**Background**

Owners of pools with flat floors want leaves and grit removed between services without trailing a mains cable or hose. We make cordless pool and garden appliances. This product is a cordless pool cleaning robot that drives itself over the floor and collects debris. It is a mid-priced product, so cost matters, but leaks would cost more. We have moulding, light metalwork and assembly lines, and the usual regional suppliers of machined, cast, rubber, wire and electronic parts.

**Goals**

- Clean a pool of up to 100 m² in one run of 100 minutes, travelling at 14 m/min or more, and change course without the user's help.
- Keep particles over 0.3 mm. Hold 0.5 kg of wet debris, and at least 1.2 litres.
- Be lifted out with one hand, full of water (allow 80 N), and drain within 15 seconds without losing the debris.
- Be emptied without tools.

**Constraints**

- Volume: 30,000 a year.
- Size: at most 420 × 320 × 200 mm. Dry mass: at most 3.5 kg.
- Chlorinated water up to 30 °C and 3 m deep; IP68.
- Power comes from our existing 11.1 V, 5 Ah lithium-ion pack, 37 × 56 × 69 mm, with a continuous draw of at most 45 W. The pack may be charged only between 0 and 45 °C.
- Our existing charger's plug takes three 2 mm pins, 7 mm apart, and is pushed home with up to 50 N.
- A test finger 12 mm thick and 80 mm long must not touch driven moving parts, even while the robot is open for emptying.
- The robot must stop by itself when it is out of the water.

## Design

**What one run demands**

1. **Pace and energy.** I plan for 16 m/min and a suction mouth 150 mm wide. That sweeps 0.15 × 16 × 100 = 240 m² in a run, or 2.4 passes over the largest pool. The pack holds 11.1 × 5 = 55.5 Wh, so 100 minutes allow 33 W. With about 0.04 m² of frontal area and a drag coefficient of 1, drag at 16 m/min is 0.5 × 1000 × 0.04 × 0.267² = 1.4 N.

2. **Other loads.** Three metres of water press with 0.3 bar. The handle is to bear 80 N from the full cleaner, and the charger's plug pushes with 50 N.

**Moving without driven wheels**

3. **Jets push the cleaner.** The suction water has to leave anyway, so it leaves through a nozzle at one end and pushes the cleaner the other way. Driven wheels lose. The cleaner should weigh only about 3.5 N under water, so at a friction of 0.5 they could push with 1.75 N. That barely covers the drag and leaves too little for the scrapers. They would also add motors and sealed shafts.

4. **Two pumps take turns.** One pump with a diverter would save a motor, but the diverter needs its own actuator in the water, and if it sticks the cleaner runs one way only. Running both pumps together would take about 60 W, over the limit.

5. **Pump size.** The propeller is 53.4 mm across with a 19 mm hub and 28 mm pitch. At 3,500 rpm it sweeps 1,956 mm² × 28 mm × 3,500 = 192 l/min; with slip I count on 150. Through the 68 × 27.5 mm mouth that is 1.34 m/s, and 2.5 kg/s × 1.34 = 3.4 N of thrust. The controller trims the speed to 16 m/min.

6. **Motor.** A 555 can motor runs free at 5,000 rpm and stalls at 0.17 N m. At an estimated 0.052 N m it turns at 5,000 × (1 − 0.052/0.17) = 3,470 rpm. Its rating is 0.07 N m, and its own bearings carry the directly driven propeller.

**One dry box, two wet shafts**

7. **Motors hang shaft-up from one lid.** Horizontal motors would need openings in opposite walls of the box. Here both shafts, both cable glands and the board belong to the lid, so there is one long joint: a 3 mm EPDM cord squeezed to 2.35 mm, 22%.

8. **Shaft seals.** Two FKM pressure seals per shaft sit in an anodised aluminium housing, which also carries the motor's heat into the stream. The shaft's thin end passes the lips untouched, and a cone opens them.

9. **Fingers.** Twenty fins round each intake leave gaps under 8 mm. From the nozzle the blades are about 110 mm away.

**Making the floor's water pass the mesh**

10. **The tray is the debris bin.** A basket lifted through the deck would have to go round the box in the middle. Instead the whole top lifts off the tray. The bin has about 42,400 mm² of floor and 40 mm of height, less its pockets: about 1.6 litres. Two acetal levers hook studs on the box, with their grips in the wheel wells.

11. **Mesh.** Polyester with 0.25 mm openings is moulded into a PP frame. The frame's groove sits on the bin's wall with 0.2 mm of play each side. Ribs and posts of the shell hold it down.

12. **Flaps.** The idle nozzle must be shut, or the running pump draws unfiltered water through it. Sprung flaps over the two floor slots keep debris in at any angle. Two silicone flaps under the nose, on the clean side, cover 700 mm² of drain ports. The handle is at the tail, so the cleaner hangs nose down over them.

**Changing course**

13. **Offset castor.** Fixed wheels would repeat one line, and a steering motor needs another seal. The twin roller's kingpin stands 24 mm to one side. Drag swings the fork 15° when the rollers lead and straight when they follow. Without slip, the leading run has a radius of 266 / tan 15°, about 1 m. The rear wheels run wet on stainless stub axles.

**Weight and lifting**

14. **Trim.** The air in the box would leave the cleaner almost weightless under water, so 0.37 kg of steel plates lie in it. Two foam floats sit high in the shell, to keep the cleaner upright, and vents let air out.

15. **Handle.** It is PP with 30% glass, on two screws a side. With the pull behind the feet, the rear screw takes about 40 × 57.5 / 37.3 = 62 N, and 10.5 mm of it sits in the handle.

**Electrics**

16. The main board switches the pumps and senses walls with an accelerometer. Two stainless electrodes detect water. Back-to-back MOSFETs block charging outside 0 to 45 °C and keep the wet pins dead. The control panel is its own welded pod. Its lead is potted and runs in a loop to the rear gland, so the panel can be laid aside with the box shut. The charging lead runs under the front duct to the front gland.

**How the pieces are made**

- Shell, tray, wheels, caps and nozzle flaps: moulded ASA, for sunlight. Slides form the side openings. Treads are TPE moulded over the wheels.
- Box and lid: moulded flame-retardant PC-ABS, drafted 1°.
- Ducts: ABS. Panel parts: PC, with ridges for ultrasonic welding.
- Fork, rollers, latches, inlet flaps and propellers: acetal, which runs wet without grease.
- Pins and axles: 316, cold-headed or, without a head, cut from wire. Seal housings: turned in one chucking, so that the seals run true to the motor.
- Ballast and motor plates: stamped galvanised steel with plain outlines.
- Scrapers, drain flaps and button: pressed silicone.
- Bought: motors, pack, seals, glands, plugs, springs' wire and screws.

**Order of assembly and service**

1. Weld and pot the panel pod; pot the charging socket.
2. Fit seals and housings to the motors, then electrodes, glands, motors and board to the lid.
3. Add propellers, ducts, socket and panel.
4. Load ballast and pack, plug in the leads, close the box and leak-test it.
5. Screw the handle to the shell, pin the nozzle flaps, add floats and power unit.
6. Fit wheels, castor, latches, scrapers and flaps to the tray; seat the filter; lower the top, screw a washer under each of the box's two latch studs, and shut the latches.

The user opens only the latches. A duct hood comes off a propeller with the box still shut.

**Check against the brief**

- Size: met, 378 × 289 × 180 mm of 420 × 320 × 200. Mass: met, 3.1 kg of 3.5.
- Speed, 14 m/min: 16 planned, to be tested.
- 100 minutes: 30 W estimated for the pump and about 1 W for board and lamps, against 33 W available; a thin margin, to be tested.
- Continuous draw, 45 W: met by estimate, with 30 W for the pump and about 1 W for board and lamps. At the motor's full rating a fresh pack would give 3.6 A × 12.6 V = 45.4 W, so the controller must hold a pump's steady current to 3.4 A. A starting pump may reach the controller's 7 A limit for a moment.
- Coverage of 100 m²: time suffices, but the pattern is left to chance; to be tested.
- Debris: 1.6 litres against 1.2, met. The 0.5 kg load is to be tested.
- 0.3 mm particles: the mesh meets it. The rim's fit depends on PP shrinkage over some 300 mm; to be tested.
- Draining: about 13 s of the 15 for roughly 7 litres under 0.35 m of head, before flap losses; the ports probably have to grow, and to be tested with debris in the bin.
- 80 N lift: handle screws hold, with 62 N on 115 mm² of thread, 0.5 MPa; the shell under the handle's feet and the chain through lid, box and latches are to be tested. But those 7 litres make the pull start near 100 N: the flooded room must shrink, or the buyer be asked to allow more.
- 3 m and IP68: to be tested. The box's broad floor may bow, the shaft seals wear, and at full depth the water comes close to pressing the button; the floor's and button's stiffness have to be worked out.
- 30 °C pool: the pack is estimated at 39 °C; to be tested.
- Chlorinated water: not shown. It may attack the 420 steel shafts, 301 springs, anodised housings and acetal; a long soak must settle their grades.
- Plug push: met, about 9 MPa in the socket's two bosses (25 N × 8 mm each) and in the lid's four posts under the duct (12.5 N × 16 mm each), where ABS bears about 40 and the lid's PC-ABS more. The pack fits, with 37.4 × 69.5 mm between its ribs. The plug's pins fit; its body has to be tried in the 22 × 10.4 mm pocket.
- Test finger, 12 × 80 mm: met, with gaps under 8 mm and the blades 110 mm in. Emptying without tools: met, by two hand levers.
- Stopping out of water, charging only between 0 and 45 °C, and changing course: provided for by the electrodes, the charging switch and the castor, to be tested.
- Price: not costed; to be worked out for 30,000 a year. The 67 screws weigh on assembly time.

The kingpin is the weakest small part. If the cleaner is set down still full, its offset load at 100 N bends the pin to about 380 MPa, so the pin needs hard-drawn wire.

design.py (build123d, millimetres) builds the pieces and their assembly, and ends with product, the parts list, where each made piece names the folder of its shop programs. Its other words: bodies: what moves as one, the first standing still; joins: how the copies of a body hold; joints: a tree, each at 0 in the pose drawn; after: joints that move first; holds_by: the pair that keeps a setting, or hand, or load; stops: copies that meet at the end of a range; followers: pushed along until they touch; rolls: how it runs on the floor; springs: their two ends; cables: drawn only; order: each copy with the way it comes from, and how far; show: about six seconds of the product at work; comes_out: pulls right out; along: threaded on before the wire is fixed; in_place: wound, tied or threaded where it sits; limbs: a latch, tab or flap that bends as part of its piece; yearly: how many are made in a year; spec: the ratings, loads, sizes and flows of such a product; drives: what moves each axis; tools: tool points with their payload. Part 1 of 3:

FILE: design.py
"""Cordless pool floor cleaner: two propeller pumps take turns, and the jet of each pushes it the other way.
+x points to the nose, x = 0 lies midway between the nozzles, the floor is z = 0."""

from functools import cache
from math import asin, atan2, cos, degrees, dist, radians, sin, tan

from build123d import *


SIDES = (-1, 1)
CUT, KEEP, ASIDE = Mode.SUBTRACT, Mode.INTERSECT, Mode.PRIVATE
WALL, THIN = 2.5, 2
DRAFT, RIB_DRAFT = 1, 0.6
PILOT = {2.2: 1.75, 2.9: 2.3, 3.5: 2.8}  # holes for the thread-forming screws
CLEAR = {2.2: 2.4, 2.9: 3.2, 3.5: 3.8}

# Body. Each row is one station from nose to tail, on the side y > 0:
# the plan at the seam (x, y), the waist crease (x, y, z), the shoulder (x, y), the deck's edge (x, y)
STATIONS = [
    ((190.5, 0), (161, 0, 104), (78, 0), (51.5, 0)),
    ((187, 42), (158, 38, 103), (76, 24), (51, 16)),
    ((176, 73), (151, 66, 102.5), (71, 45), (48, 31)),
    ((158, 97), (137, 89, 101), (61, 57), (42, 40)),
    ((131, 115), (116, 105, 100), (46, 66), (31, 45.5)),
    ((95, 125), (88, 115, 99), (25, 71), (14, 48.5)),
    ((58, 129.5), (55, 120, 98), (0, 74.5), (-7, 50.5)),
    ((28, 131), (27, 121.5, 98), (-21, 75.5), (-25, 51.5)),
    ((0, 131.5), (0, 122.5, 98), (-41, 76), (-42, 52)),
    ((-26, 131.5), (-26, 123.5, 98), (-59, 76), (-58, 52)),
    ((-46, 132), (-46, 126, 99.5), (-73, 76), (-70, 52)),
    ((-63, 133), (-62, 130, 106), (-86, 75.5), (-81, 52)),
    ((-81, 134), (-80, 132, 114), (-99, 75), (-92, 51.5)),
    ((-101, 134), (-101, 132, 118.5), (-113, 74.5), (-103, 50)),
    ((-122, 131.5), (-121, 129, 119), (-127, 73), (-114, 47)),
    ((-143, 123), (-141, 120.5, 113), (-140, 68), (-123, 42)),
    ((-164.5, 101), (-162, 99, 104.5), (-150, 58), (-130, 33)),
    ((-180, 73), (-177, 71, 103), (-157, 42), (-134, 22)),
    ((-186.5, 42), (-182, 40, 103), (-160, 22), (-135.5, 11)),
    ((-188, 0), (-183, 0, 103), (-161, 0), (-136, 0)),
]
SEAM_Z, SKIRT_Z, SKIRT_DRAFT = 47, 82, 1.5
LEDGE_W, LEDGE_RISE = 2.4, 0.7  # the ledge along the waist, which widens into the fenders
FENDER_ROOT = {10: (-48, 121.5, 100.5), 11: (-62, 109, 113), 12: (-77, 96, 126), 13: (-98, 87, 131.5), 14: (-119, 91, 127), 15: (-137, 112, 115)}
FENDER_R = [30] * 10 + [24, 18, 22, 46, 120, 60] + [30] * 4  # radius of the fender's section at each station
DOME_R, COVE_R = [170] * 5 + [200] + [250] * 9 + [-55, -400, 120, 80, 70], [-45] * 20  # and of the dome, and the cove under the deck
STRETCHES = (86, -27, -149)  # nose, side, fender and tail meet at these x
BOWS = (None, None, FENDER_R, DOME_R, COVE_R)  # skirt and flank are straight
DECK_Z, SHOULDER_Z, DECK_SLOPE = 156.3, 141.5, 3  # heights at x = 0
# The seam from the side: level in front, arched over the wheels, falling to the tail
ARCH = [(-37, 62), (-43, 75), (-51, 88), (-62, 98.5), (-75, 106), (-93, 112), (-112, 113), (-127, 110.5), (-138, 105), (-146, 98), (-153, 93)]
SEAM = [(-12, SEAM_Z), (-22, 48.3), (-31, 53.5), *ARCH, (-161, 89.5), (-171, 84), (-182, 73), (-196, 66)]
LAP_X, LAP_H, LAP_IN, LAP_PLAY = -10, 2.5, 1.35, 0.2  # the half-lap along the level part of the seam
VENTS, VENT_D = [(47, 0), *[(x, s * y) for x, y in ((40, 35), (7.5, 44), (-38.5, 45), (-88, 44)) for s in SIDES]], 2

# Nozzles
HUMP_TOP = ((66, 142), (184, 151.3))  # (x, z) of the crown, before the scoop
HUMP_FOOT, HUMP_CHEEK, HUMP_FLAT = (48, 78), (43.5, 121), 15  # (y, z), (y, z), half the crown
SCOOP = [(124, 153), (128.5, 147), (134, 140.5), (142, 134.5), (153, 130), (168, 128)]
TAIL_SCOOP = [(130, 139), (148, 133), (162, 129.8), (175, 128)]
NOZZLE_TOP, CHEEK_X, CHEEK_LEAN = 128, 182.2, 1.4
SILL_Z, SEAT_X, SEAT_LEAN, FLAP_BAY = 87.5, 181, 5.5, 39.4
MOUTH_W, MOUTH_Z = 68, (92, 119.5)
FLAP_PIVOT, FLAP_W, FLAP_KNUCKLE, FLAP_OPEN = (180, 125.3), 78, 2.3, 80
FLAP_HEEL_Y, FLAP_HEEL_R, FLAP_NOTCH = (27, 36.5), 3.4, (1.2, 0.7)
FLAP_PIN_D, FLAP_PIN_L, FLAP_PIN_HOLE, FLAP_PIN_END = 2, 12, 1.98, 42.8
PORT_X, PORT_W, PORT_Z, PORT_WINDOW, PORT_MID = 184.5, 27, 61, (23, 12), 69  # the charging recess

# Handle: a band drawn along a line that rises toward the nose. h is a height at x = HANDLE_X
HANDLE_X, HANDLE_RISE, HANDLE_T = -160, 26, 4.5
HANDLE_TOP, HANDLE_KNEE, HANDLE_CORNER = (63.5, 180), (93.5, 106), 19  # (y, h), (y, h)
HANDLE_FRONT, HANDLE_BACK = ((-162, 180), (-112.5, 129)), ((-186.5, 166), (-154.5, 106))  # its edges from the side
FOOT_Y, FOOT_H, FOOT_X = 84, (94, 110), (-157.3, -112.5)  # the feet in the shell's pockets
FOOT_SCREWS, FOOT_HOLE, FOOT_SLOT = (15.5, 46), 11.5, 4.8  # along the sole; the slanted screws pass the shell in upright slots

# Tray
TRAY_Z, TRAY_STEP, TRAY_STEP_H = 10, 6, 5.5
TRAY_EDGE = [6, 6, 4.5, 3.5] + [3] * 16  # the chamfer round the floor at each station
TRAY_BAND = [39] * 7 + [37, 20, 20, 22, 32] + [39] * 8  # lower edge of the flush band
TRAY_SINK = [0, 0, 0, 0, 0, 0, 0, 0, 0, 0.2, 1.8, 3.4, 3.3, 3.2, 3.4, 3.5, 2.8, 1.3, 0.9, 0.9]  # keeps it flush where the seam is high
WELL_Y, WELL_FRONT, WELL_BACK = 100, ((-32, 0), (-34.5, 47)), (-155, 0)
SHAFT_X, SHAFT_Y, SHAFT_TOP = 68.4, 63.4, 51  # the opening that the motor box hangs in
INLET_X, INLET_W, INLET_L, INLET_TOP = 100, 18, 150, 21
INLET_HINGE, INLET_OPEN, TRUNNION_D, TRUNNION_Y = (114, 22), 60, 4, 80
KEEPER_X, KEEPER_Z = 119.6, 24.1  # washers that keep the inlet flaps in their forks
SPRING_WIRE, SPRING_D, SPRING_TURNS, SPRING_PITCH, SPRING_LEG, SPRING_PRELOAD = 0.4, 4.8, 10, 0.5, 8, 90  # 2.5 N mm shut, against 1.6 of the flap's weight
SPRING_NOTCH, SPRING_STUB, SPRING_TILT, INLET_RIBS, INLET_RIB_TOP = 15, 7.5, 2, (-6, -16), 2.5
SPRING_Y, SPRING_STOP_OFF, SPRING_STOP_T, SPRING_STOP_TOP = 1 - SPRING_NOTCH / 2, 1.9, 1.4, 18.5  # a rib beside its straight leg keeps the spring on its arbor
SCRAPER_X, SCRAPER_L, SCRAPER_LIP, SCRAPER_TABS, SCRAPER_TAB = 80, 150, 0.8, (-55, 0, 55), (2.4, 12)  # the lip folds under 0.6 N
DRAIN_AT, DRAIN_SIZE, DRAIN_ROOT, DRAIN_OPEN = (143, 50), (21, 31, 1.2), 7, 20  # a flap's hinge line, what lies ahead of it, and behind
DRAIN_PORT, DRAIN_PORTS, DRAIN_STUDS, DRAIN_STUD_D = ((2.5, 18.5), 7.5), (-9.2, 0, 9.2), (-10, 10), 3.5
# The wall round the dirt bin, on the side y > 0. The filter sits on it; all outside it is on the clean side
BIN, BIN_R, BIN_T, BIN_TOP = [(130, 92), (104, 108), (55, 115), (-22, 117), (-22, 92.5), (-150, 92.5), (-165, 66), (-171, 30)], 10, 1.2, SHAFT_TOP
FILTER_TOP, FILTER_SKIRT, FILTER_LIP, FILTER_PLAY, MESH_T = BIN_TOP + THIN, 10, 6, 0.2, 0.3
FILTER_SPOKES = (0, 35, 63, 90, 117, 145)
SIDE_RIBS, NOSE_RIB = ((-5, 112), (55, 110), (104, 103)), (126, 50)  # inner ends of the shell's ribs that hold the filter down
FILTER_POSTS = [(x, s * y) for x, y in ((-75, 92.5), (-153, 86), (-167, 52)) for s in SIDES]  # and its posts over the tail

# Latches: a lever under each side of the tray hooks a stud of the motor box. Its grip lies in the wheel well
LATCH_AT, LATCH_REACH, LATCH_OPEN, LATCH_Z, LATCH_PIVOT, LATCH_W = (-39, 77), 24, 25, (14.7, 18.7), 7, 7
LATCH_GRIP, LATCH_GRIP_H, LATCH_ROOF, LATCH_BAY = ((0, 27.5), (-5.5, 34)), 12, 18.9, ((-68, -25), (58, 86))
FINGER_R, FINGER_W, FINGER_T, DETENT = (4, 22, 26.5), (11, 3.2), 2.4, 0.9  # its spring finger clicks over a ridge, with 8 N at the grip

# Wheels
AXLE_X, WHEEL_R, WHEEL_W, WHEEL_Y = -100.5, 50, 26, 117.5
RIM_R, RIM_T, SPOKES, SPOKE_W, SPOKE_RIB, WINDOW_BEVEL = 45.7, 1.7, 6, 10.4, 2.4, (0.8, 2.5)
RIM_KEY, SPOKE_BACK = (6, 2), 6  # notches that key the tread, and where the spokes end behind
WINDOW_R, HUB_R, HUB_Z, HUB_T, CAP_R, CAP_SEAT, CAP_CROWN, CAP_BAR = 28.2, 27, 23, 2.2, 20, 18.55, 26.8, (2.2, 25)
TREAD_BLOCKS, TREAD_CROWN, TREAD_DEPTH = 28, 17, 1.4
AXLE_D, AXLE_GRIP, AXLE_COLLAR, AXLE_L, AXLE_Y, AXLE_TAP = 8, 14, (12, 1.5), 16.2, 117, 9
BORE_Z, CAP_CATCH, CAP_ARM_W, CAP_BARB = (1.2, 15.5), 17, 8, 0.5

# Twin roller on a swivel. The kingpin stands to one side, so that the rollers' drag swings the fork out when they lead, and back when they follow
SWIVEL_AT, SWIVEL_SET, TRAIL, SWIVEL_OFFSET = (160, -24), 15, 12, 24
ROLLER_R, ROLLER_W, ROLLER_Y, ROLLER_PIN_D, ROLLER_PIN_L, ROLLER_PIN_HOLE = 11, 9, 11.5, 5, 35, 4.96  # the pin is knurled in the fork, and the rollers turn on it
FORK_Z, FORK_HUB, KINGPIN_D, KINGPIN_Z, KINGPIN_L = (23.7, 26.7), 7, 3, 19, 38  # the load stands on the kingpin's tip
STOP_R, STOP_WAY, STOP_D = 24, 100, 6.2  # a boss in the fork's slot ends its swing, and a washer on it keeps the fork in
BAY_X, BAY_Y, BAY_TOP, BAY_NOTCH = (142, 180.5), 23.5, 27.5, (40, 20)

# Sealed motor box
BOX_X, BOX_Y, BOX_R, BOX_Z, BOX_WALL = 68, 63, 14, 19, 3
SUMP_X, SUMP_Y, SUMP_Z = (23, 61.5), 21.5, 14.5  # room for each motor's terminals
LID_Z, LID_T, FLANGE_W, FLANGE_T = 85, 3, 12, 4.5
CORD_D, GROOVE_W, GROOVE_H, GROOVE_OUT = 3, 3.8, 2.35, 0.5
BOX_SCREWS = [(s * x, t * y) for x, y in ((75.5, 22), (69, 64), (20, 70.5)) for s in SIDES for t in SIDES]
TOWERS, TOWER_TOP = [(s * 45, t * 83) for s in SIDES for t in SIDES], 108
FLOAT_X, FLOAT_Y, FLOAT_T = 54, (59, 91), 13
BALLAST_Y, BALLAST_Z, BALLAST_SIZE, BALLAST_CORNER, BALLAST_HOLES, BALLAST_PLATES = 37, 27, (116, 34, 3), 6, (-20, 20), 3  # makes the cleaner weigh about 3.5 N under water
TRIM_AT, TRIM_SIZE, TRIM_PLATES = (42, -38.5), (38, 30, 3), 2  # ballast beside the battery, so that it sinks level
CELL_D, CELL_L, PACK_Y, PACK_Z, PAD_SIZE, PAD_CORNER = 18.5, 65, -57, 25.75, (34, 60, 5), 3  # 18650 cells in their sleeve
DESICCANT_AT = (-42, -43)  # stuck under the lid
GLANDS, LEAD_D = ((50, 47), (-50, 47)), 4  # for the charging lead and the panel's
ELECTRODES, ELECTRODE_D, ELECTRODE_L, ELECTRODE_Z = ((59.5, 17), (-59.5, 17)), 3, 16, 92  # one inside each pump's guard, so that no finger bridges them
TERMINAL_D, TERMINAL_L, TERMINAL_GRIP = 4, 14, 7
GLAND_H, GLAND_WALL, GLAND_NUT = 21, 2, (18, 5)  # M12 x 1.5
BOARD_AT, BOARD_SIZE, BOARD_T = (0, 39, 71.6), (92, 36), 1.6  # it hangs face down
BOARD_HOLES = ((-33, -14), (-15, 14), (42, 5), (33, -14))
# Keyed JST headers on the main board: place, poles, pitch, depth, height with the plug
PLUGS = {"battery": ((-2, 11), 3, 3.96, 8.5, 16.5), "rear pump": ((-37, 11), 2, 3.96, 8.5, 16.5), "front pump": ((14, 11), 2, 3.96, 8.5, 16.5),
         "charge": ((39, 13), 3, 2, 4.5, 8), "panel": ((4, -13), 4, 1.5, 3.5, 5.6), "water": ((41.3, -12), 2, 2, 4.5, 8)}

# Pumps and ducts
PUMP_X, MOTOR_Z, MOTOR_D, MOTOR_L, MOTOR_BOSS, MOTOR_HOLES = 42, 79, 35.8, 57, (13, 4.5), 25  # 555 can motor
SHAFT_D, SHAFT_END, SHAFT_CONE, SHAFT_FLAT, SHAFT_STUD = 5, (4, 33), 15, (1.5, 7.5), 7  # its thin end passes the seals' lips untouched, and a cone opens them
PLATE_D, PLATE_EAR_D, PLATE_T, PLATE_HOLES = 40, 12, 2, 46  # an oval flange, wide beside the seal housing, where the motor's screws bend it
HOUSING_D, HOUSING_H, HOUSING_FLANGE, HOUSING_PILOT = 19, 22, (21.5, 1), 13.1  # it carries the seals, and the motor's heat out into the stream
HOUSING_RING, HOUSING_GROOVE, HOUSING_RING_AT = (16.5, 1.5), (16.7, 2), 8
SEAL_OD, SEAL_W, SEALS = 15, 6, 2  # lip seals with grease between them; their rubber case is sold 0.15 to 0.3 over size
PROP_Z, PROP_R, PROP_HUB, PROP_H, PROP_PITCH, BLADES, BLADE_ARC, TIP_GAP = 102, 27, 19, 12, 28, 3, 72, 0.75
GUARD_R, GUARD_FINS, GUARD_T = (30, 35), 20, 1.5  # fins round each intake, 7.7 apart
DUCT_R, DUCT_W, SHROUD_TOP = 32.7, 36.5, 116
HOOD_VENT_X, HOOD_VENT_D = 73, 2.5  # lets the air out of each duct as it sinks
DUCT_FLOOR, DUCT_ROOF = ((78, 106), (135, 92)), ((75, 136), (150, 122))  # (x, z) where each starts and ends its fall
DUCT_POSTS = [(x, s * 39) for x in (30, 66) for s in SIDES]
DUCT_EARS, SOCKET_EARS = [(150, s * 42) for s in SIDES], [(168, s * 18.5) for s in SIDES]
SOCKET_X, SOCKET_WEB, SOCKET_Z, SOCKET_W = (151, 181.4), (169.4, 172.4), (61, 77), 27
CHARGE_PINS, CHARGE_PIN_D, CHARGE_PIN_L = (-7, 0, 7), 2, 11.5
CORE_D, SHEATH_X = 1.2, 158  # the sheath ends inside the resin, so that no water creeps along it into the box

# Control panel, in its own frame: z = 0 is the deck's underside
PANEL_X, PANEL_SIZE, FIELD_SIZE, FIELD_H = -18, (106, 57), (92, 42), 1.5
BAR_X, BAR_SIZE, BUTTON_X, BUTTON_SIZE, BUTTON_TOP = -15, (44, 7), 30.5, (26, 31), 5.5
PANEL_BOARD_Z, PANEL_BOARD_SIZE, SWITCH_H, SWITCH_TRAVEL = -6.5, (98, 51), 7, 0.25
BUTTON_GAP, BUTTON_RIM, BUTTON_SEAT = 0.5, (2.6, 2), 1.6  # the gap and a 5.2 N switch keep 3 m of water from pressing the button; its rim is squeezed 20%
FRAME_GROW, FRAME_H, BAR_FLANGE, WELD_RIDGE = (-2, 3.4, 5.4), 3.4, 2.5, 0.35
PANEL_SCREWS = [(x, s * 22.3) for x in (-40, 19, 43) for s in SIDES]
PANEL_LEAD, PANEL_LEAD_PITCH = (4, 14), 3.6
NECK_AT, NECK_D, NECK_L, CUP_PEG_X, CUP_PEG_D = (0, 14), 7, 9, 24, 3.5  # the lead is potted in the cup's neck

PANEL = Pos(PANEL_X, 0, DECK_Z + PANEL_X * tan(radians(DECK_SLOPE)) - WALL / cos(radians(DECK_SLOPE))) * Rot(0, -DECK_SLOPE, 0)
HANDLE = Pos(HANDLE_X, 0, FOOT_H[0]) * Rot(0, -HANDLE_RISE, 0)
ENDS = (Rot(0, 0, 0), Rot(0, 0, 180))  # what the front has, the rear has turned round
HERE = (Location(),)


# ---------------------------------------------------------------- features; each works on the part being built

def lean(height, angle=DRAFT):
    return height * tan(radians(angle))


def both(points):
    """The points and their twins at the other end."""
    return [(s * x, s * y) for x, y in points for s in SIDES]


def place(solid, at, mode):
    with Locations(*at):
        add(solid, mode=mode)


def figure(points, plane=Plane.XY):
    """A face through points. A list among them is a spline through its own points."""
    edges, last = [], points[-1][-1] if isinstance(points[-1], list) else points[-1]
    for item in points:
        run = item if isinstance(item, list) else [item]
        edges += [Edge.make_line(last, run[0])] + ([Edge.make_spline([Vector(p) for p in run])] if len(run) > 1 else [])
        last = run[-1]
    return plane.from_local_coords(Face(Wire(edges)))


def pane(x, y, z, r=0, grow=0):
    """A level rectangle over the spans x and y, with corners of radius r, grown all round."""
    with BuildSketch(Plane.XY.offset(z)) as sketch:
        with Locations((sum(x) / 2, sum(y) / 2)):
            size = abs(x[1] - x[0]) + 2 * grow, abs(y[1] - y[0]) + 2 * grow
            RectangleRounded(*size, r + grow) if r else Rectangle(*size)
    return sketch.sketch.face()


def about(middle, size):
    return middle - size / 2, middle + size / 2


def between(*faces, at=HERE, mode=Mode.ADD):
    """A ruled loft through faces."""
    place(loft(faces, ruled=True, clean=False, mode=ASIDE), at, mode)


def block(x, y, z, r=0, draft=0, grow=0, at=HERE, mode=Mode.ADD):
    """A block whose sizes hold at z[0]; it narrows toward z[1] by its draft, or widens if that is negative."""
    first = pane(x, y, z[0], r, grow)
    if draft:
        between(first, pane(x, y, z[1], r, grow - lean(abs(z[1] - z[0]), draft)), at=at, mode=mode)
    else:
        place(extrude(first, z[1] - z[0], (0, 0, 1), mode=ASIDE), at, mode)


def turned(profile, at=HERE, mode=Mode.ADD):
    """A profile of (radius, z), revolved."""
    place(revolve(figure(profile, Plane.XZ), Axis.Z, mode=ASIDE), at, mode)


def boss(at, d, z, draft=0, mode=Mode.ADD):
    """Round bosses or holes whose diameter holds at z[0], with draft as for a block."""
    turned([(0, z[0]), (d / 2, z[0]), (d / 2 - lean(abs(z[1] - z[0]), draft), z[1]), (0, z[1])], at, mode)


def pilots(at, screw, z, mode=CUT):
    """Holes for thread-forming screws that enter at z[0]."""
    boss(at, PILOT[screw], z, RIB_DRAFT, mode)


def hexagon(across_flats, z, at=HERE, mode=Mode.ADD):
    with BuildSketch(Plane.XY.offset(z[0])) as sketch:
        RegularPolygon(across_flats / 2, 6, major_radius=False)
    place(extrude(sketch.sketch, z[1] - z[0], mode=ASIDE), at, mode)


def across(profile, y, at=HERE, mode=Mode.ADD):
    """A side profile of (x, z), extruded over the span y."""
    place(extrude(figure(profile, Plane.XZ.offset(-y[0])), y[1] - y[0], (0, 1, 0), mode=ASIDE), at, mode)


def facing(x=0, y=0, z=0, way="+X"):
    """A place whose z points that way."""
    return Pos(x, y, z) * {"+X": Rot(0, 90, 0), "-X": Rot(0, -90, 0), "+Y": Rot(-90, 0, 0), "-Y": Rot(90, 0, 0), "+Z": Rot(), "-Z": Rot(180, 0, 0)}[way]


def round_z(count, start=0):
    return [Rot(0, 0, start + 360 * k / count) for k in range(count)]


# ---------------------------------------------------------------- the sculpted skins: bands lofted between rings

UP = Vector(0, 0, 1)
KNOTS = [0.0]
for _a, _b in zip(STATIONS, STATIONS[1:]):
    _step = (Vector(_b[1]) - Vector(_a[1])).length
    KNOTS += [KNOTS[-1] + _step / 2, KNOTS[-1] + _step]


def curve(points, knots=KNOTS):
    """Half a ring, square to the middle plane at both ends."""
    speeds = [abs(points[b].Y - points[a].Y) / abs(knots[b] - knots[a]) for a, b in ((0, 1), (-1, -2))]
    return Edge.make_spline(points, [Vector(0, speeds[0], 0), Vector(0, -speeds[1], 0)], parameters=knots, scale=False)


def ring(points):
    """The stations' points, and one on their spline between each two."""
    spline = curve([Vector(p) for p in points], KNOTS[::2]).geom_adaptor()
    return [Vector(spline.Value(u)) for u in KNOTS]


def eased(values):
    """The stations' values and one between each two, on a curve that never overshoots them."""
    inner = [(a + 6 * b + c) / 8 for a, b, c in zip(values, values[1:], values[2:])]
    return [v for row in zip([values[0], *inner], [(a + b) / 2 for a, b in zip(values, values[1:])]) for v in row] + [values[-1]]


def faired(vectors):
    return [vectors[0], *((a + 2 * b + c) / 4 for a, b, c in zip(vectors, vectors[1:], vectors[2:])), vectors[-1]]


def headings(points):
    spline = curve(points).geom_adaptor()
    return [Vector(spline.DN(u, 1)).normalized() for u in KNOTS]


def inset(points, depths, heights):
    """A ring moved inward in plan, at new heights."""
    many = lambda v: v if isinstance(v, list) else [v] * len(points)
    return [Vector(p.X, p.Y, z) + UP.cross(t).normalized() * d for p, t, d, z in zip(points, headings(points), many(depths), many(heights))]


def bowed(low, high, radii):
    """The ring that bows the band between two others to a radius at each station."""
    middle = [(a + b) / 2 for a, b in zip(low, high)]
    normals = [t.cross(b - a) for t, a, b in zip(headings(middle), low, high)]
    return [m + bow for m, bow in zip(middle, faired([n * (n.length * bend / 8) for n, bend in zip(normals, eased([1 / r for r in radii]))]))]


def banded(rings, radii):
    """The bands between rings: two rings for a straight one, three for a bowed one."""
    return [[low, bowed(low, high, radius), high] if radius else [low, high] for low, high, radius in zip(rings, rings[1:], radii)]


def hollowed(rings, radii, roof=UP):
    """The rings of the same skin, one wall further in. roof is the normal of its upper end."""
    below, above = [[-UP] * len(KNOTS)], []
    for band in banded(rings, radii):
        a, m, b = band if len(band) == 3 else (band[0], [(p + q) / 2 for p, q in zip(*band)], band[1])
        above.append([t.cross(4 * q - 3 * p - r).normalized() for t, p, q, r in zip(headings(a), a, m, b)])
        below.append([t.cross(3 * r + p - 4 * q).normalized() for t, p, q, r in zip(headings(b), a, m, b)])
    above.append([roof] * len(KNOTS))
    return [[p - (n + k) * (WALL / (1 + n.dot(k))) for p, n, k in zip(*row)] for row in zip(rings, below, above)]


def disc(points):
    """The flat face inside a ring."""
    half = curve(points)
    return Face(Wire([half, half.mirror(Plane.XZ)]))


def skin(rings, radii=(None,) * 4):
    """A solid from rings, mirrored about the middle and closed by two flat ends."""
    half = [Shell.make_loft([Wire([curve(points)]) for points in band], ruled=len(band) == 2).face() for band in banded(rings, radii)]
    for x in STRETCHES:
        half = [part for face in half for part in face.split(Plane.YZ.offset(x), Keep.ALL)]
    right = [face.mirror(Plane.XZ) for face in half]
    return Solid(Shell([*right, *(face.mirror(Plane.XZ) for face in right), disc(rings[0]), disc(rings[-1])])).fix()


@cache
def plan():
    return ring([row[0] for row in STATIONS])


@cache
def shell_rings():
    sloped = lambda column, z: ring([(*row[column], z + lean(row[column][0], DECK_SLOPE)) for row in STATIONS])
    hem, skirt = (inset(plan(), lean(z - SEAM_Z, SKIRT_DRAFT), z) for z in (SEAM_Z - 10, SKIRT_Z))
    waist, shoulder, deck = ring([row[1] for row in STATIONS]), sloped(2, SHOULDER_Z), sloped(3, DECK_Z)
    ledge = inset(waist, LEDGE_W, [p.Z + LEDGE_RISE for p in waist])
    extra = [Vector(FENDER_ROOT[k]) - p if k in FENDER_ROOT else Vector() for k, p in enumerate(ledge[::2])]
    root = [p + Vector(*more) for p, *more in zip(ledge, *(eased(list(axis)) for axis in zip(*extra)))]
    return hem, skirt, waist, root, shoulder, deck


@cache
def tray_rings():
    band, edge, none = eased(TRAY_BAND), eased(TRAY_EDGE), [0] * len(KNOTS)
    wall = lambda step, more, heights: inset(plan(), [step + m + s + lean(SEAM_Z - z) for m, s, z in zip(more, eased(TRAY_SINK), heights)], heights)
    return (wall(TRAY_STEP, edge, [TRAY_Z] * len(KNOTS)), wall(TRAY_STEP, none, [TRAY_Z + e for e in edge]),
            wall(TRAY_STEP, none, [z - TRAY_STEP_H for z in band]), wall(0, none, band), wall(0, none, [NOZZLE_TOP] * len(KNOTS)))


def seam(z, lift=0, mode=CUT):
    """All that lies between the seam, lifted, and the height z."""
    line = [(x, h + lift) for x, h in SEAM]
    across([(260, z), (260, SEAM_Z + lift), line, (-260, line[-1][1]), (-260, z)], (-200, 200), mode=mode)


def lap(play=0):
    """What lies inside the seam's half-lap: the tray's tongue, or with play the shell's rebate."""
    with BuildPart() as inner:
        between(*(disc(inset(plan(), LAP_IN - play + lean(z - SEAM_Z, 3), z)) for z in (SEAM_Z - 1, SEAM_Z + LAP_H + play)))
        block((LAP_X - play, 200), (-140, 140), (0, 60), mode=KEEP)
    return inner.part


# ---------------------------------------------------------------- shell, handle, nozzle flaps

def seat_x(z):
    """The nozzle's end wall, which the flap shuts on."""
    return SEAT_X - lean(z - SILL_Z, SEAT_LEAN)


def hump_section(x, top, wall):
    foot, cheek = Vector(x, HUMP_FOOT[0] - wall, HUMP_FOOT[1]), Vector(x, HUMP_CHEEK[0] - wall, HUMP_CHEEK[1])
    crown = Vector(x, HUMP_FLAT, top - wall)
    side = [Edge.make_line(foot, cheek), Edge.make_bezier(cheek, cheek + (cheek - foot).normalized() * 0.45 * (crown.Z - cheek.Z), crown + (0, 14 - wall / 2, 0), crown)]
    over = [Edge.make_line(p, (x, -p.Y, p.Z)) for p in (crown, foot)]
    return Face(Wire([*side, *(edge.mirror(Plane.XZ) for edge in side), *over]))


def make_hump(front, wall=0):
    """A nozzle's housing, or with a wall the room in it. Its roof is scooped."""
    low, top = HUMP_FOOT[1] - 5, NOZZLE_TOP - wall
    roof = [(x - 0.6 * wall * (z > NOZZLE_TOP), z - wall) for x, z in (SCOOP if front else TAIL_SCOOP)]
    nose = [(seat_x(top) - wall, top), (seat_x(low) - wall, low)] if wall else [(CHEEK_X - 1.2, top), (CHEEK_X, top - 1.2), (CHEEK_X + lean(top - low, CHEEK_LEAN), low)]
    with BuildPart() as hump:
        between(*(hump_section(x, z, wall) for x, z in HUMP_TOP))
        across([(60, low), (60, roof[0][1] if front else top), roof, *nose], (-60, 60), mode=KEEP)
    return hump.part


def shell_recesses(wall=0):
    """The flaps' bays, the charging recess and the pockets of the handle's feet; with a wall, the room that they take inside."""
    bay = lambda z: pane((seat_x(z) - wall, 200), about(0, 2 * (FLAP_BAY + wall + lean(z - SILL_Z, RIB_DRAFT))), z)
    with BuildPart() as recesses:
        for s in SIDES:
            block(FOOT_X, (s * FOOT_Y, s * HANDLE_KNEE[0]), (FOOT_H[0] - 2, 145), draft=-RIB_DRAFT, grow=wall + 0.1)
        block((-30, 90), (-120, 120), (-wall, -40), at=[HANDLE], mode=CUT)
        between(bay(SILL_Z - wall), bay(NOZZLE_TOP + 2), at=ENDS)
        block((PORT_X, 199), about(0, PORT_W), (PORT_Z - wall, SILL_Z + 2), draft=-DRAFT, grow=wall)
    return recesses.part


def filter_holders():
    """Ribs and cross-shaped posts that come down on the filter's rim."""
    z = FILTER_TOP, 135
    for x, y in SIDE_RIBS:
        block(about(0, 1.1), (y, 140), z, draft=-RIB_DRAFT, at=[Pos(x, 0) * turn for turn in ENDS])
    block((NOSE_RIB[0], 200), about(0, 1.1), z, draft=-RIB_DRAFT, at=[(0, s * NOSE_RIB[1]) for s in SIDES])
    block(about(0, 7), about(0, 1), z, draft=-RIB_DRAFT, at=[Pos(*post) * Rot(0, 0, turn) for post in FILTER_POSTS for turn in (0, 90)])


def foot_screws(drop=0):
    return [HANDLE * Pos(u, s * (FOOT_Y + HANDLE_KNEE[0]) / 2, -drop) for u in FOOT_SCREWS for s in SIDES]


def nozzle_mouth(ends, reach=1):
    block(about(0, MOUTH_Z[1] - MOUTH_Z[0]), about(0, MOUTH_W), (-6.5, reach), 3, at=[e * facing(SEAT_X, 0, sum(MOUTH_Z) / 2) for e in ends])


def port_window(reach=1):
    block(about(0, PORT_WINDOW[1]), about(0, PORT_WINDOW[0]), (-5, reach), 1, at=[facing(PORT_X, 0, PORT_MID)])


@cache
def make_shell():
    with BuildPart() as inside:
        add(shell_recesses(WALL))
        boss(TOWERS, 7, (TOWER_TOP, 145), -RIB_DRAFT)  # bosses for the power unit
        filter_holders()
        panel_ribs = [PANEL * Pos(u, s * (PANEL_SIZE[1] / 2 + 1), -2) for u in (-35, 35) for s in SIDES]
        block(about(0, 14), about(0, 1.4), (0, 4), at=[p.position for p in panel_ribs])  # they clock the panel
    with BuildPart() as room:
        add(skin(hollowed(shell_rings(), BOWS, Plane(PANEL).z_dir), [radii and [r - WALL for r in radii] for radii in BOWS]))
        add([make_hump(True, WALL), make_hump(False, WALL).rotate(Axis.Z, 180)])
        add(inside.part, mode=CUT)
    with BuildPart() as openings:
        nozzle_mouth(ENDS)
        port_window()
        boss([e * facing(FLAP_PIVOT[0], 0, FLAP_PIVOT[1], way) for e in ENDS for way in ("+Y", "-Y")], FLAP_PIN_HOLE, (FLAP_BAY - 1, 50))
        window = lambda z, grow: pane(about(0, FIELD_SIZE[0]), about(0, FIELD_SIZE[1]), z, 4, grow)
        between(window(-1, 0.3), window(1.2, 0.5), window(WALL + 0.5, 2.3), at=[PANEL])
        boss(VENTS, VENT_D, (140, 165))
        pilots(TOWERS, 3.5, (TOWER_TOP - 0.1, TOWER_TOP + 21), Mode.ADD)
        block(about(0, FOOT_SLOT), about(0, CLEAR[3.5]), (-4, 4), 1.8, at=[p.position for p in foot_screws(WALL / 2)])
    with BuildPart() as below:
        seam(0, mode=Mode.ADD)
        block(about(0, 10), about(0, 10), (FILTER_TOP - 2, 135), at=FILTER_POSTS, mode=CUT)
        for s in SIDES:  # the floors of the handle's pockets lie lower than the arches
            block(FOOT_X, (s * FOOT_Y, s * HANDLE_KNEE[0]), (FOOT_H[0] - WALL, 135), grow=WALL + 1, mode=CUT)
    with BuildPart() as shell:
        add(skin(shell_rings(), BOWS))
        add([make_hump(True), make_hump(False).rotate(Axis.Z, 180)])
        add(shell_recesses(), mode=CUT)
        add(below.part, mode=CUT)
        add(room.part, mode=CUT)
        add(lap(LAP_PLAY), mode=CUT)
        add(openings.part, mode=CUT)
    return shell.part


def handle_section(edge, back, thinner):
    """The handle's section where it meets a plane that lies back from one of its edges, thinner on each face."""
    (x0, z0), (x1, z1) = edge
    run, rise = (x1 - x0) / (z1 - z0), tan(radians(HANDLE_RISE))

    def point(p, s):
        x = (x0 - back + run * (p.Y - rise * HANDLE_X - z0)) / (1 - run * rise)
        return (HANDLE.inverse() * Pos(x, s * p.X, p.Y + rise * (x - HANDLE_X))).position

    top, knee = Vector(HANDLE_TOP), Vector(HANDLE_KNEE)
    leg = (top - knee).normalized()
    tall = 1 / cos(radians(HANDLE_RISE))
    wide = Vector(leg.Y, leg.X / tall).length / leg.Y
    on_leg = lambda depth, h: Vector(knee.X - depth * wide + leg.X / leg.Y * (h - knee.Y), h)
    edges, tips = [], []
    for depth, bend, foot in ((thinner, HANDLE_CORNER, [Vector(knee.X - thinner, h) for h in (FOOT_H[0], knee.Y - thinner / 4)]),
                              (HANDLE_T - thinner, HANDLE_CORNER - 3, [*(Vector(FOOT_Y + thinner, h) for h in (FOOT_H[0], FOOT_H[1] - thinner)), on_leg(HANDLE_T - thinner, FOOT_H[1] - thinner)])):
        corner = on_leg(depth, top.Y - depth * tall)
        path, end = [*foot, corner - leg * bend], corner - (bend, 0)
        for s in SIDES:
            edges += [Edge.make_line(point(a, s), point(b, s)) for a, b in zip(path, path[1:])]
            edges.append(Edge.make_bezier(*(point(p, s) for p in (path[-1], corner, end))))
        edges.append(Edge.make_line(point(end, -1), point(end, 1)))
        tips.append(foot[0])
    return Face(Wire(edges + [Edge.make_line(point(tips[0], s), point(tips[1], s)) for s in SIDES]))


HANDLE_BEAD = 2.8  # the rounded front edge, which the mould parts behind


@cache
def make_handle():
    with BuildPart() as handle:
        between(handle_section(HANDLE_BACK, 0, 1), handle_section(HANDLE_BACK, -0.7, 0.5), handle_section(HANDLE_FRONT, HANDLE_BEAD, 0),
                handle_section(HANDLE_FRONT, 1, 0.35), handle_section(HANDLE_FRONT, 0, 1.2))
        block((FOOT_X[1], 0), (-120, 120), (80, 140), at=[HANDLE.inverse()], mode=CUT)
        pilots([HANDLE.inverse() * p for p in foot_screws()], 3.5, (0, FOOT_HOLE))
        block(about(sum(FOOT_SCREWS) / 2, 21), about(0, 4.2), (0, FOOT_HOLE), 1.5, RIB_DRAFT, at=[(0, s * (FOOT_Y + HANDLE_KNEE[0]) / 2) for s in SIDES], mode=CUT)
        block(about(0, 8.5), about(0, 4.2), (0, 15), 1.5, -RIB_DRAFT, at=[facing(FOOT_SCREWS[1] + 3.6, s * (FOOT_Y + HANDLE_KNEE[0]) / 2, 7) for s in SIDES], mode=CUT)
    return handle.part


FLAP = Pos(FLAP_PIVOT[0], 0, FLAP_PIVOT[1]) * Rot(0, -SEAT_LEAN, 0)
FLAP_BACK = (FLAP_PIVOT[0] - seat_x(FLAP_PIVOT[1])) * cos(radians(SEAT_LEAN))  # from the pivot to the seat
FLAP_L = FLAP_PIVOT[1] - SILL_Z - 0.8
HEEL_ANGLE = 90 + degrees(asin(FLAP_BACK / FLAP_HEEL_R)) - FLAP_OPEN
FLAP_HEEL = FLAP_HEEL_R * cos(radians(HEEL_ANGLE)), FLAP_HEEL_R * sin(radians(HEEL_ANGLE))


@cache
def make_nozzle_flap():
    with BuildPart() as flap:
        across([(-FLAP_BACK, -1.5), (-1.5, 0), (THIN - FLAP_BACK, 0), (THIN - FLAP_BACK, -FLAP_L), (-FLAP_BACK, -FLAP_L)], about(0, FLAP_W))
        boss([facing(way="+Y")], 2 * FLAP_KNUCKLE, about(0, FLAP_W))
        notches = [(0, s * (y + t * FLAP_NOTCH[0] / 2)) for y, t in zip(FLAP_HEEL_Y, SIDES) for s in SIDES]
        block((FLAP_KNUCKLE - FLAP_NOTCH[1], 4), about(0, FLAP_NOTCH[0]), (-3, 3), at=notches, mode=CUT)
        for s in SIDES:  # heels, which meet the end wall when it is open
            across([(0, 0), (0, FLAP_KNUCKLE), FLAP_HEEL, (FLAP_KNUCKLE, 0)], [s * y for y in FLAP_HEEL_Y])
        boss([facing(way=way) for way in ("+Y", "-Y")], FLAP_PIN_D + 0.25, (FLAP_PIN_END - FLAP_PIN_L - 0.7, FLAP_W), mode=CUT)
    return flap.part


FLAP_PIN_PROFILE = [(0, 0), (FLAP_PIN_D / 2 - 0.2, 0), (FLAP_PIN_D / 2, 0.2), (FLAP_PIN_D / 2, FLAP_PIN_L - 0.4), (FLAP_PIN_D / 2 - 0.3, FLAP_PIN_L), (0, FLAP_PIN_L)]


@cache
def make_flap_pin():
    with BuildPart() as pin:
        turned(FLAP_PIN_PROFILE)  # knurled where it sits in the cheek
    return pin.part


@cache
def make_float():
    with BuildPart() as foam:
        block(about(0, 2 * FLOAT_X), FLOAT_Y, (0, FLOAT_T), 7, 3)
        fillet(foam.faces().sort_by(Axis.Z)[-1].edges(), 3)
        boss([p for p in TOWERS if p[1] > 0], 6.9, (0, FLOAT_T), -DRAFT, CUT)
    return foam.part


# ---------------------------------------------------------------- tray, filter, inlets

def well_profile(depth):
    """A wheel well from the side, depth inside the arch."""
    points = [Vector(p) for p in SEAM]
    first = SEAM.index(ARCH[0])
    arch = [points[k] + UP.cross(points[k + 1] - points[k - 1]).normalized() * depth for k in range(first, first + len(ARCH))]
    shrink = depth - WALL
    return [*((x - shrink, z) for x, z in WELL_FRONT), [(p.X, p.Y) for p in arch], (WELL_BACK[0] + shrink, WELL_BACK[1])]


def well_wall(z):
    return WELL_Y + lean(z - TRAY_Z)


def tray_pockets(wall=0):
    """What is sunk into the tray from below; with a wall, the room that it takes inside."""
    low, through = TRAY_Z - 1, 0 if wall else 1
    block(about(0, 2 * SHAFT_X), about(0, 2 * SHAFT_Y), (SHAFT_TOP + through, low), BOX_R, -DRAFT, wall)
    block(about(INLET_X, INLET_W), about(0, INLET_L), (INLET_TOP + through, low), 3, -DRAFT, wall, ENDS)
    block((BAY_X[0], BAY_X[1] + 10 * wall), about(0, 2 * BAY_Y), (BAY_TOP + wall, low), 10, -RIB_DRAFT, wall)
    block(about(SWIVEL_AT[0], 22), (SWIVEL_AT[1] - 7.5, 0), (BAY_TOP + wall, low), 8, -RIB_DRAFT, wall)
    swing = (well_wall(LATCH_ROOF) - LATCH_AT[1]) * tan(radians(LATCH_OPEN)) + LATCH_W / 2 / cos(radians(LATCH_OPEN))
    for s in SIDES:  # each latch's bay, and its way into the wheel well, whose sides are its stops
        block(LATCH_BAY[0], [s * y for y in LATCH_BAY[1]], (LATCH_ROOF + wall, low), 3, -DRAFT, wall)
        block((LATCH_AT[0] - swing, LATCH_AT[0] + LATCH_W / 2), (s * LATCH_AT[1], s * (WELL_Y + 3)), (LATCH_ROOF + wall, low), 0, -DRAFT, wall)


def bin_plan(z, grow):
    """The middle of the dirt bin's wall from above, grown."""
    with BuildSketch(Plane.XY.offset(z)) as sketch:
        Polygon(*BIN, *[(x, -y) for x, y in BIN[::-1]], align=None)
        fillet(sketch.vertices(), BIN_R)
        offset(amount=grow)
    return sketch.sketch.face()


def round_bin(grow, z, draft=0, mode=Mode.ADD):
    """The bin's plan, grown, with draft as for a block."""
    between(bin_plan(z[0], grow), bin_plan(z[1], grow - lean(abs(z[1] - z[0]), draft)), mode=mode)


def polar(r, angle):
    return r * cos(radians(angle)), r * sin(radians(angle))


KEEPERS = both([(KEEPER_X, s * TRUNNION_Y) for s in SIDES])
LATCH_PIVOTS, LATCH_STUDS = ([(LATCH_AT[0], s * y) for s in SIDES] for y in (LATCH_AT[1], LATCH_AT[1] - LATCH_REACH))
DRAINS = [Pos(DRAIN_AT[0], s * DRAIN_AT[1], TRAY_Z) for s in SIDES]
STOP_AT, STOP_Z = tuple(a + b for a, b in zip(SWIVEL_AT, polar(STOP_R, STOP_WAY))), FORK_Z[0] - 0.5
KINGPIN_TOP = KINGPIN_Z + KINGPIN_L


def drain_ports():
    return [drain * Pos(sum(DRAIN_PORT[0]) / 2, y) for drain in DRAINS for y in DRAIN_PORTS]


def drain_studs(drains=HERE):
    return [drain * Pos(-DRAIN_ROOT / 2, y) for drain in drains for y in DRAIN_STUDS]


@cache
def make_tray():
    axles = [facing(AXLE_X, 0, WHEEL_R, way) for way in ("+Y", "-Y")]
    forks = both([(INLET_HINGE[0], s * TRUNNION_Y) for s in SIDES])
    with BuildPart() as inside:
        round_bin(BIN_T / 2, (BIN_TOP, TRAY_Z), -RIB_DRAFT)
        round_bin(-BIN_T / 2, (BIN_TOP, TRAY_Z), RIB_DRAFT, CUT)
        for s in SIDES:
            between(*(pane((WELL_BACK[0] - WALL + lean(z, 2.2), WELL_FRONT[0][0] + WALL - lean(z, 3)), (s * (well_wall(z) - WALL), s * 150), z) for z in (0, 140)))
        tray_pockets(THIN)
        boss([SWIVEL_AT], KINGPIN_D + 4, (KINGPIN_TOP + THIN, BAY_TOP), -RIB_DRAFT)
        boss([STOP_AT], STOP_D, (STOP_Z + 12, BAY_TOP), -DRAFT)
        boss(LATCH_PIVOTS, 6.2, (LATCH_Z[0] + 12, LATCH_ROOF), -DRAFT)
        block(about(0, 9), about(0, 2.6), (KEEPER_Z, TRAY_Z), draft=-RIB_DRAFT, at=forks)
        boss(KEEPERS, 6.2, (KEEPER_Z, TRAY_Z), -RIB_DRAFT)
        block((INLET_X + INLET_W / 2 + 1, INLET_HINGE[0]), about(SPRING_Y + SPRING_STOP_OFF, SPRING_STOP_T), (SPRING_STOP_TOP, TRAY_Z), draft=-RIB_DRAFT, at=ENDS)  # the springs' stops
    with BuildPart() as room:
        add(skin(hollowed(tray_rings(), (None,) * 4)))
        add(inside.part, mode=CUT)
    with BuildPart() as wells:
        for s in SIDES:
            between(figure(well_profile(WALL + 0.6), Plane.XZ.offset(-s * 95)), figure(well_profile(WALL - 0.1), Plane.XZ.offset(-s * 140)))
        between(*(pane((-170, -20), about(0, 2 * well_wall(z)), z) for z in (-5, 125)), mode=CUT)
        boss(axles, AXLE_D + 6.5, (AXLE_Y, WELL_Y - 1), -DRAFT, CUT)
        between(pane((5, 7), about(0, 1.6), AXLE_Y - 1), pane((5, 20), about(0, 2), WELL_Y - 1), at=[a * turn for a in axles for turn in round_z(4)], mode=CUT)  # gussets
    with BuildPart() as openings:
        tray_pockets()
        block((SWIVEL_AT[0], BAY_X[1]), about(0, 2 * BAY_Y - 1), (BAY_TOP, TRAY_Z - 1), 2, -RIB_DRAFT)
        block((SWIVEL_AT[0], 200), about(0, BAY_NOTCH[0]), (BAY_NOTCH[1], TRAY_Z - 1), draft=-DRAFT)  # the rollers look out here
        boss([STOP_AT], STOP_D, (STOP_Z, BAY_TOP + 1), -RIB_DRAFT, CUT)
        boss(LATCH_PIVOTS, LATCH_PIVOT, (LATCH_Z[0], LATCH_ROOF + 1), -RIB_DRAFT, CUT)
        crest = sum(LATCH_Z) / 2 + FINGER_T / 2 - DETENT
        beside = FINGER_W[1] / 2 + FINGER_T / 2 - DETENT  # its flank holds the finger, with the latch on its stop
        across([(-0.2, crest), (0.2, crest), (2.7, crest + 2.5), (-2.7, crest + 2.5)], (FINGER_R[1] + 1, FINGER_R[2]),
               [Pos(LATCH_AT[0], s * (LATCH_AT[1] - beside)) * Rot(0, 0, 90) for s in SIDES], CUT)  # the ridges that the latches click over
        bore = KINGPIN_D / 2 + 0.1
        turned([(0, BAY_TOP - 1), (bore + 0.4, BAY_TOP - 1), (bore + 0.4, BAY_TOP), (bore, BAY_TOP + 0.6), (bore, KINGPIN_TOP), (0, KINGPIN_TOP)], [SWIVEL_AT])
        pilots([STOP_AT], 2.9, (STOP_Z, STOP_Z + 10.3), Mode.ADD)
        pilots(LATCH_PIVOTS, 2.9, (LATCH_Z[0], LATCH_Z[0] + 10.3), Mode.ADD)
        pilots(KEEPERS, 2.9, (KEEPER_Z, TRAY_Z + WALL + 0.5), Mode.ADD)
        boss(axles, AXLE_D - 0.08, (AXLE_Y + 1, AXLE_Y - AXLE_GRIP - 1))
        slot = TRUNNION_D + 0.4
        block((-5, slot / 2), about(0, slot), (-2, 2), slot / 2 - 0.1, at=[facing(x, y, INLET_HINGE[1], "+Y") * Rot(0, 0, 90) for x, y in forks])
        block(about(0, SCRAPER_TAB[0]), about(0, SCRAPER_TAB[1]), (TRAY_Z - 1, TRAY_Z + WALL + 1), grow=0.1, at=both([(SCRAPER_X, y) for y in SCRAPER_TABS]))
        block(about(0, DRAIN_PORT[0][1] - DRAIN_PORT[0][0]), about(0, DRAIN_PORT[1]), (-1, WALL + 0.2), 2, at=drain_ports())
        boss(drain_studs(DRAINS), DRAIN_STUD_D, (-1, WALL + 1))
    with BuildPart() as above:
        seam(150, mode=Mode.ADD)
        round_bin(2.5, (SEAM_Z - 2, BIN_TOP + 2), mode=CUT)
        boss([SWIVEL_AT], KINGPIN_D + 9, (SEAM_Z - 2, KINGPIN_TOP + 5), mode=CUT)
        add(lap(), mode=CUT)
    with BuildPart() as tray:
        add(skin(tray_rings()))
        add(above.part, mode=CUT)
        add(wells.part, mode=CUT)
        add(room.part, mode=CUT)
        add(openings.part, mode=CUT)
    return tray.part


def round_box(grow, z, draft=0, mode=Mode.ADD):
    """The motor box's plan at its rim, grown."""
    block(about(0, 2 * BOX_X), about(0, 2 * BOX_Y), z, BOX_R, draft, grow, mode=mode)


@cache
def make_filter_mesh():
    with BuildPart() as mesh:
        extrude(bin_plan(-MESH_T, -2.5), MESH_T, (0, 0, 1))
        round_box(5, (-1, 1), mode=CUT)
    return mesh.part

@cache
def make_filter_frame():  # z = 0 is its top face
    groove, spokes = BIN_T / 2 + FILTER_PLAY, [Rot(0, 0, angle) for angle in FILTER_SPOKES]
    collar = LID_Z - FLANGE_T - FILTER_TOP
    with BuildPart() as field:
        round_bin(-groove - 1.7, (-THIN, -FILTER_SKIRT), -DRAFT)
        block((-220, 220), about(0, 1.4), (-THIN - 2.8, 0), at=spokes, mode=CUT)
        round_box(4.6, (-THIN - 2.9, 0), mode=CUT)
    with BuildPart() as room:  # the rim's groove goes over the bin's wall, with less play than the mesh's openings
        between(bin_plan(-THIN, groove), bin_plan(1.5 - FILTER_SKIRT, groove + 0.08), bin_plan(-FILTER_SKIRT, groove + 0.8))
        between(bin_plan(-THIN, -groove), bin_plan(1.2 - FILTER_LIP, -groove - 0.05), bin_plan(-FILTER_LIP, -groove - 0.6), mode=CUT)
    with BuildPart() as windows:
        round_bin(-7, (-THIN - 1, 1))
        round_box(10, (-FILTER_SKIRT, 2), mode=CUT)
        block((-220, 220), about(0, 6), (-FILTER_SKIRT, 2), at=spokes, mode=CUT)
    with BuildPart() as frame:
        round_bin(groove + 2, (-FILTER_SKIRT, 0), DRAFT)
        for hollow in (room.part, field.part, windows.part, make_filter_mesh()):
            add(hollow, mode=CUT)
        round_box(2.4, (0, collar), RIB_DRAFT)  # the collar shuts the gap round the box, whose flange presses on it
        round_box(2.8, (-FILTER_SKIRT, -THIN), mode=CUT)  # it sits on the wall round the box
        round_box(0.2, (-THIN, collar), -RIB_DRAFT, CUT)
    return frame.part


INLET_REACH = INLET_HINGE[0] - INLET_X + INLET_W / 2 + 3.5
INLET_TAIL = (INLET_HINGE[1] - TRAY_Z - WALL - cos(radians(INLET_OPEN))) / sin(radians(INLET_OPEN))


@cache
def make_inlet_flap():
    half = TRUNNION_Y - 1.9
    with BuildPart() as flap:
        block((-INLET_REACH, 1), (-half, half), about(0, THIN), 1)
        block((0, INLET_TAIL), about(0, 12), about(0, THIN), at=[(0, s * 40) for s in SIDES])  # tails, which meet the floor when it is open
        block(about(0, 1.2), (3 - half, half - 3), (0, INLET_RIB_TOP), at=[(x, 0) for x in INLET_RIBS])
        block((-SPRING_D / 2 - 0.7, 2), about(0, SPRING_NOTCH), (-2, 2), mode=CUT)
        turned([(0, -5), (TRUNNION_D / 2, -5), (TRUNNION_D / 2, SPRING_STUB - 0.5), (TRUNNION_D / 2 - 0.5, SPRING_STUB), (0, SPRING_STUB)], [facing(y=-SPRING_NOTCH / 2, way="+Y")])  # the spring's arbor
        turned([(0, half - 8), (TRUNNION_D / 2, half - 8), (TRUNNION_D / 2, TRUNNION_Y + 2.5), (TRUNNION_D / 2 - 0.5, TRUNNION_Y + 3), (0, TRUNNION_Y + 3)], [facing(way=way) for way in ("+Y", "-Y")])
    return flap.part


SPRING_KNEE, SPRING_ARM = 1, 5.5  # the bend and the straight of the leg that lies on the flap's rib
SPRING_RISE = INLET_RIB_TOP + SPRING_WIRE / 2 - SPRING_KNEE + lean(INLET_RIBS[0] + 0.6, SPRING_TILT)
SPRING_L = SPRING_TURNS * SPRING_PITCH
SPRING_TIPS = (-SPRING_D / 2, 0, -SPRING_LEG), (-SPRING_D / 2 - SPRING_KNEE - SPRING_ARM, SPRING_L, SPRING_RISE + SPRING_KNEE)


@cache
def make_inlet_spring():
    """It winds tighter as the flap opens. The straight leg stands on the inlet's wall."""
    r, top = SPRING_D / 2, SPRING_RISE + SPRING_KNEE
    with BuildPart() as spring:
        turned([(r + s * SPRING_WIRE / 2, y) for s, y in ((-1, -0.2), (1, -0.2), (1, SPRING_L + 0.2), (-1, SPRING_L + 0.2))], [facing(way="+Y")])
        boss([(-r, 0)], SPRING_WIRE - 0.01, (-SPRING_LEG, 0))
        with BuildLine(Plane.XZ.offset(-SPRING_L)) as leg:
            FilletPolyline((-r, 0), (-r, top), (SPRING_TIPS[1][0], top), radius=SPRING_KNEE)
        with BuildSketch():
            with Locations((-r, SPRING_L)):
                Circle(SPRING_WIRE / 2 - 0.005)
        sweep(path=leg.line)
    return spring.part


@cache
def make_drain_flap():
    """It hangs under the tray's floor on two barbed studs. Suction shuts it, and the water's weight opens it when the cleaner is lifted."""
    length, width, thick = DRAIN_SIZE
    r = DRAIN_STUD_D / 2
    with BuildPart() as flap:
        block((-DRAIN_ROOT, length), about(0, width), (-thick, 0), 3)
        block((-DRAIN_ROOT, 0), about(0, width), (-THIN, 0), 3)
        turned([(0, 0), (r, 0), (r, WALL), (r + 0.8, WALL), (r + 0.8, WALL + 0.4), (r - 0.7, WALL + 3), (0, WALL + 3)], drain_studs())
    return flap.part


@cache
def make_scraper():
    half, tab, top = SCRAPER_L / 2, SCRAPER_TAB[1] / 2, TRAY_Z + WALL
    with BuildPart() as scraper:
        block(about(0, SCRAPER_LIP), (-half, half), (1, TRAY_Z - 1))
        block(about(0, 4), about(0, 1.5), (0, 7), at=[(0, y) for y in range(-65, 70, 10)], mode=CUT)
        block(about(0, 5), (-half, half), (TRAY_Z - 1.5, TRAY_Z))
        across([(-tab, TRAY_Z - 1), (tab, TRAY_Z - 1), (tab, top), (tab + 0.8, top), (tab - 1, top + 3), (1 - tab, top + 3), (-tab - 0.8, top), (-tab, top)],
               about(0, SCRAPER_TAB[0]), [Pos(0, y) * Rot(0, 0, 90) for y in SCRAPER_TABS])
    return scraper.part


# ---------------------------------------------------------------- wheels and rollers

def wheel_opening(window, z, bevel=0):
    """A window or a spoke's channel along +x; both narrow toward the back."""
    less = lean(WHEEL_W - z, 1.6)
    with BuildSketch(Plane.XY.offset(z)) as sketch:
        Circle(RIM_R - RIM_T - less)
        if window:
            less -= bevel
            half = radians(180 / SPOKES)
            edge = lambda x: (x * sin(half) - SPOKE_W / 2 - SPOKE_RIB - less) / cos(half)
            Polygon(*[(x, s * edge(x)) for x, s in ((WINDOW_R + less, -1), (60, -1), (60, 1), (WINDOW_R + less, 1))], align=None, mode=KEEP)
        else:
            with Locations((HUB_R + less + 15, 0)):
                Rectangle(30, SPOKE_W - 2 * less, mode=KEEP)
    return sketch.sketch.face()


def wheel_blank():
    """The wheel before it is hollowed. Its rim has a notched flange behind."""
    flange = RIM_KEY[1]
    with BuildPart() as blank:
        turned([(0, 0), (RIM_R + 1.7, 0), (RIM_R + 1.62, flange), (RIM_R + lean(WHEEL_W), flange), (RIM_R, WHEEL_W - 0.4), (RIM_R - 0.4, WHEEL_W), (0, WHEEL_W)])
        block((RIM_R + 0.7, WHEEL_R), about(0, RIM_KEY[0]), (0, flange), draft=-2, at=round_z(SPOKES), mode=CUT)
    return blank.part


@cache
def make_wheel():
    under = HUB_Z - HUB_T
    with BuildPart() as room:
        boss(HERE, 2 * (HUB_R - HUB_T), (under, -1), -DRAFT)
        boss(HERE, AXLE_D + 5.5, (BORE_Z[0], WHEEL_W), -RIB_DRAFT, CUT)
        boss(HERE, 2 * (CAP_SEAT + 1.6), (CAP_CATCH, WHEEL_W), -DRAFT, CUT)  # the collar that the cap catches under
        block((4, 30), about(0, 1.4), (BORE_Z[0] + 1, WHEEL_W), draft=-RIB_DRAFT, at=round_z(SPOKES, 30), mode=CUT)
    with BuildPart() as wheel:
        add(wheel_blank())
        turned([(HUB_R, 0), (RIM_R - RIM_T + 0.2, 0), (RIM_R - RIM_T, SPOKE_BACK), (HUB_R + 0.2, SPOKE_BACK)], mode=CUT)
        between(wheel_opening(True, -1), wheel_opening(True, WHEEL_W - WINDOW_BEVEL[1]), wheel_opening(True, WHEEL_W, WINDOW_BEVEL[0]), at=round_z(SPOKES), mode=CUT)
        between(wheel_opening(False, -1), wheel_opening(False, WHEEL_W + 1), at=round_z(SPOKES, 30), mode=CUT)
        with BuildSketch(Plane.XY.offset(HUB_Z)):
            RegularPolygon(WINDOW_R - SPOKE_RIB - 0.6, SPOKES, major_radius=False, rotation=30)
        extrude(amount=WHEEL_W - HUB_Z + 1, taper=-12, mode=CUT)
        add(room.part, mode=CUT)
        turned([(0, BORE_Z[1]), (CAP_SEAT - 0.1, BORE_Z[1]), (CAP_SEAT, CAP_CATCH), (CAP_SEAT + 0.06, HUB_Z - 0.5), (CAP_SEAT + 0.55, HUB_Z), (0, HUB_Z)], mode=CUT)
        turned([(0, 0), (AXLE_D / 2 + 0.6, 0), (AXLE_D / 2 + 0.6, BORE_Z[0]), (AXLE_D / 2 + 0.22, BORE_Z[0] + 0.4), (AXLE_D / 2 + 0.09, BORE_Z[1]), (0, BORE_Z[1])], mode=CUT)
    return wheel.part


@cache
def make_tread():
    root, face = WHEEL_R - TREAD_DEPTH, WHEEL_W - 0.5
    groove = lambda z, low, wide: pane((root - low, WHEEL_R + 2), wide, z)
    with BuildPart() as tread:
        turned([(RIM_R - 1, 0), (WHEEL_R - 0.4, 0), (WHEEL_R, TREAD_CROWN), (WHEEL_R - 0.2, 23), (WHEEL_R - 0.8, 24.8), (WHEEL_R - 1.9, face), (RIM_R - 1, face)])
        between(groove(TREAD_CROWN, 0, (-0.9, 0.9)), groove(-1, 0.2, (-1.1, 5.6)), at=round_z(TREAD_BLOCKS, 7), mode=CUT)
        between(groove(TREAD_CROWN, 0, (-1.2, 1.2)), groove(WHEEL_W, 1.1, (-1.4, 3.2)), at=round_z(TREAD_BLOCKS, 4.5), mode=CUT)
        add(wheel_blank(), mode=CUT)
    return tread.part


def cap_dome(sunk, r=CAP_R):
    rise = CAP_CROWN - HUB_Z - 0.8
    return [(r * k / 4, CAP_CROWN - sunk - rise * (r * k / 4 / CAP_R) ** 2) for k in range(5)]


CAP_SKIRT = CAP_SEAT - 0.1
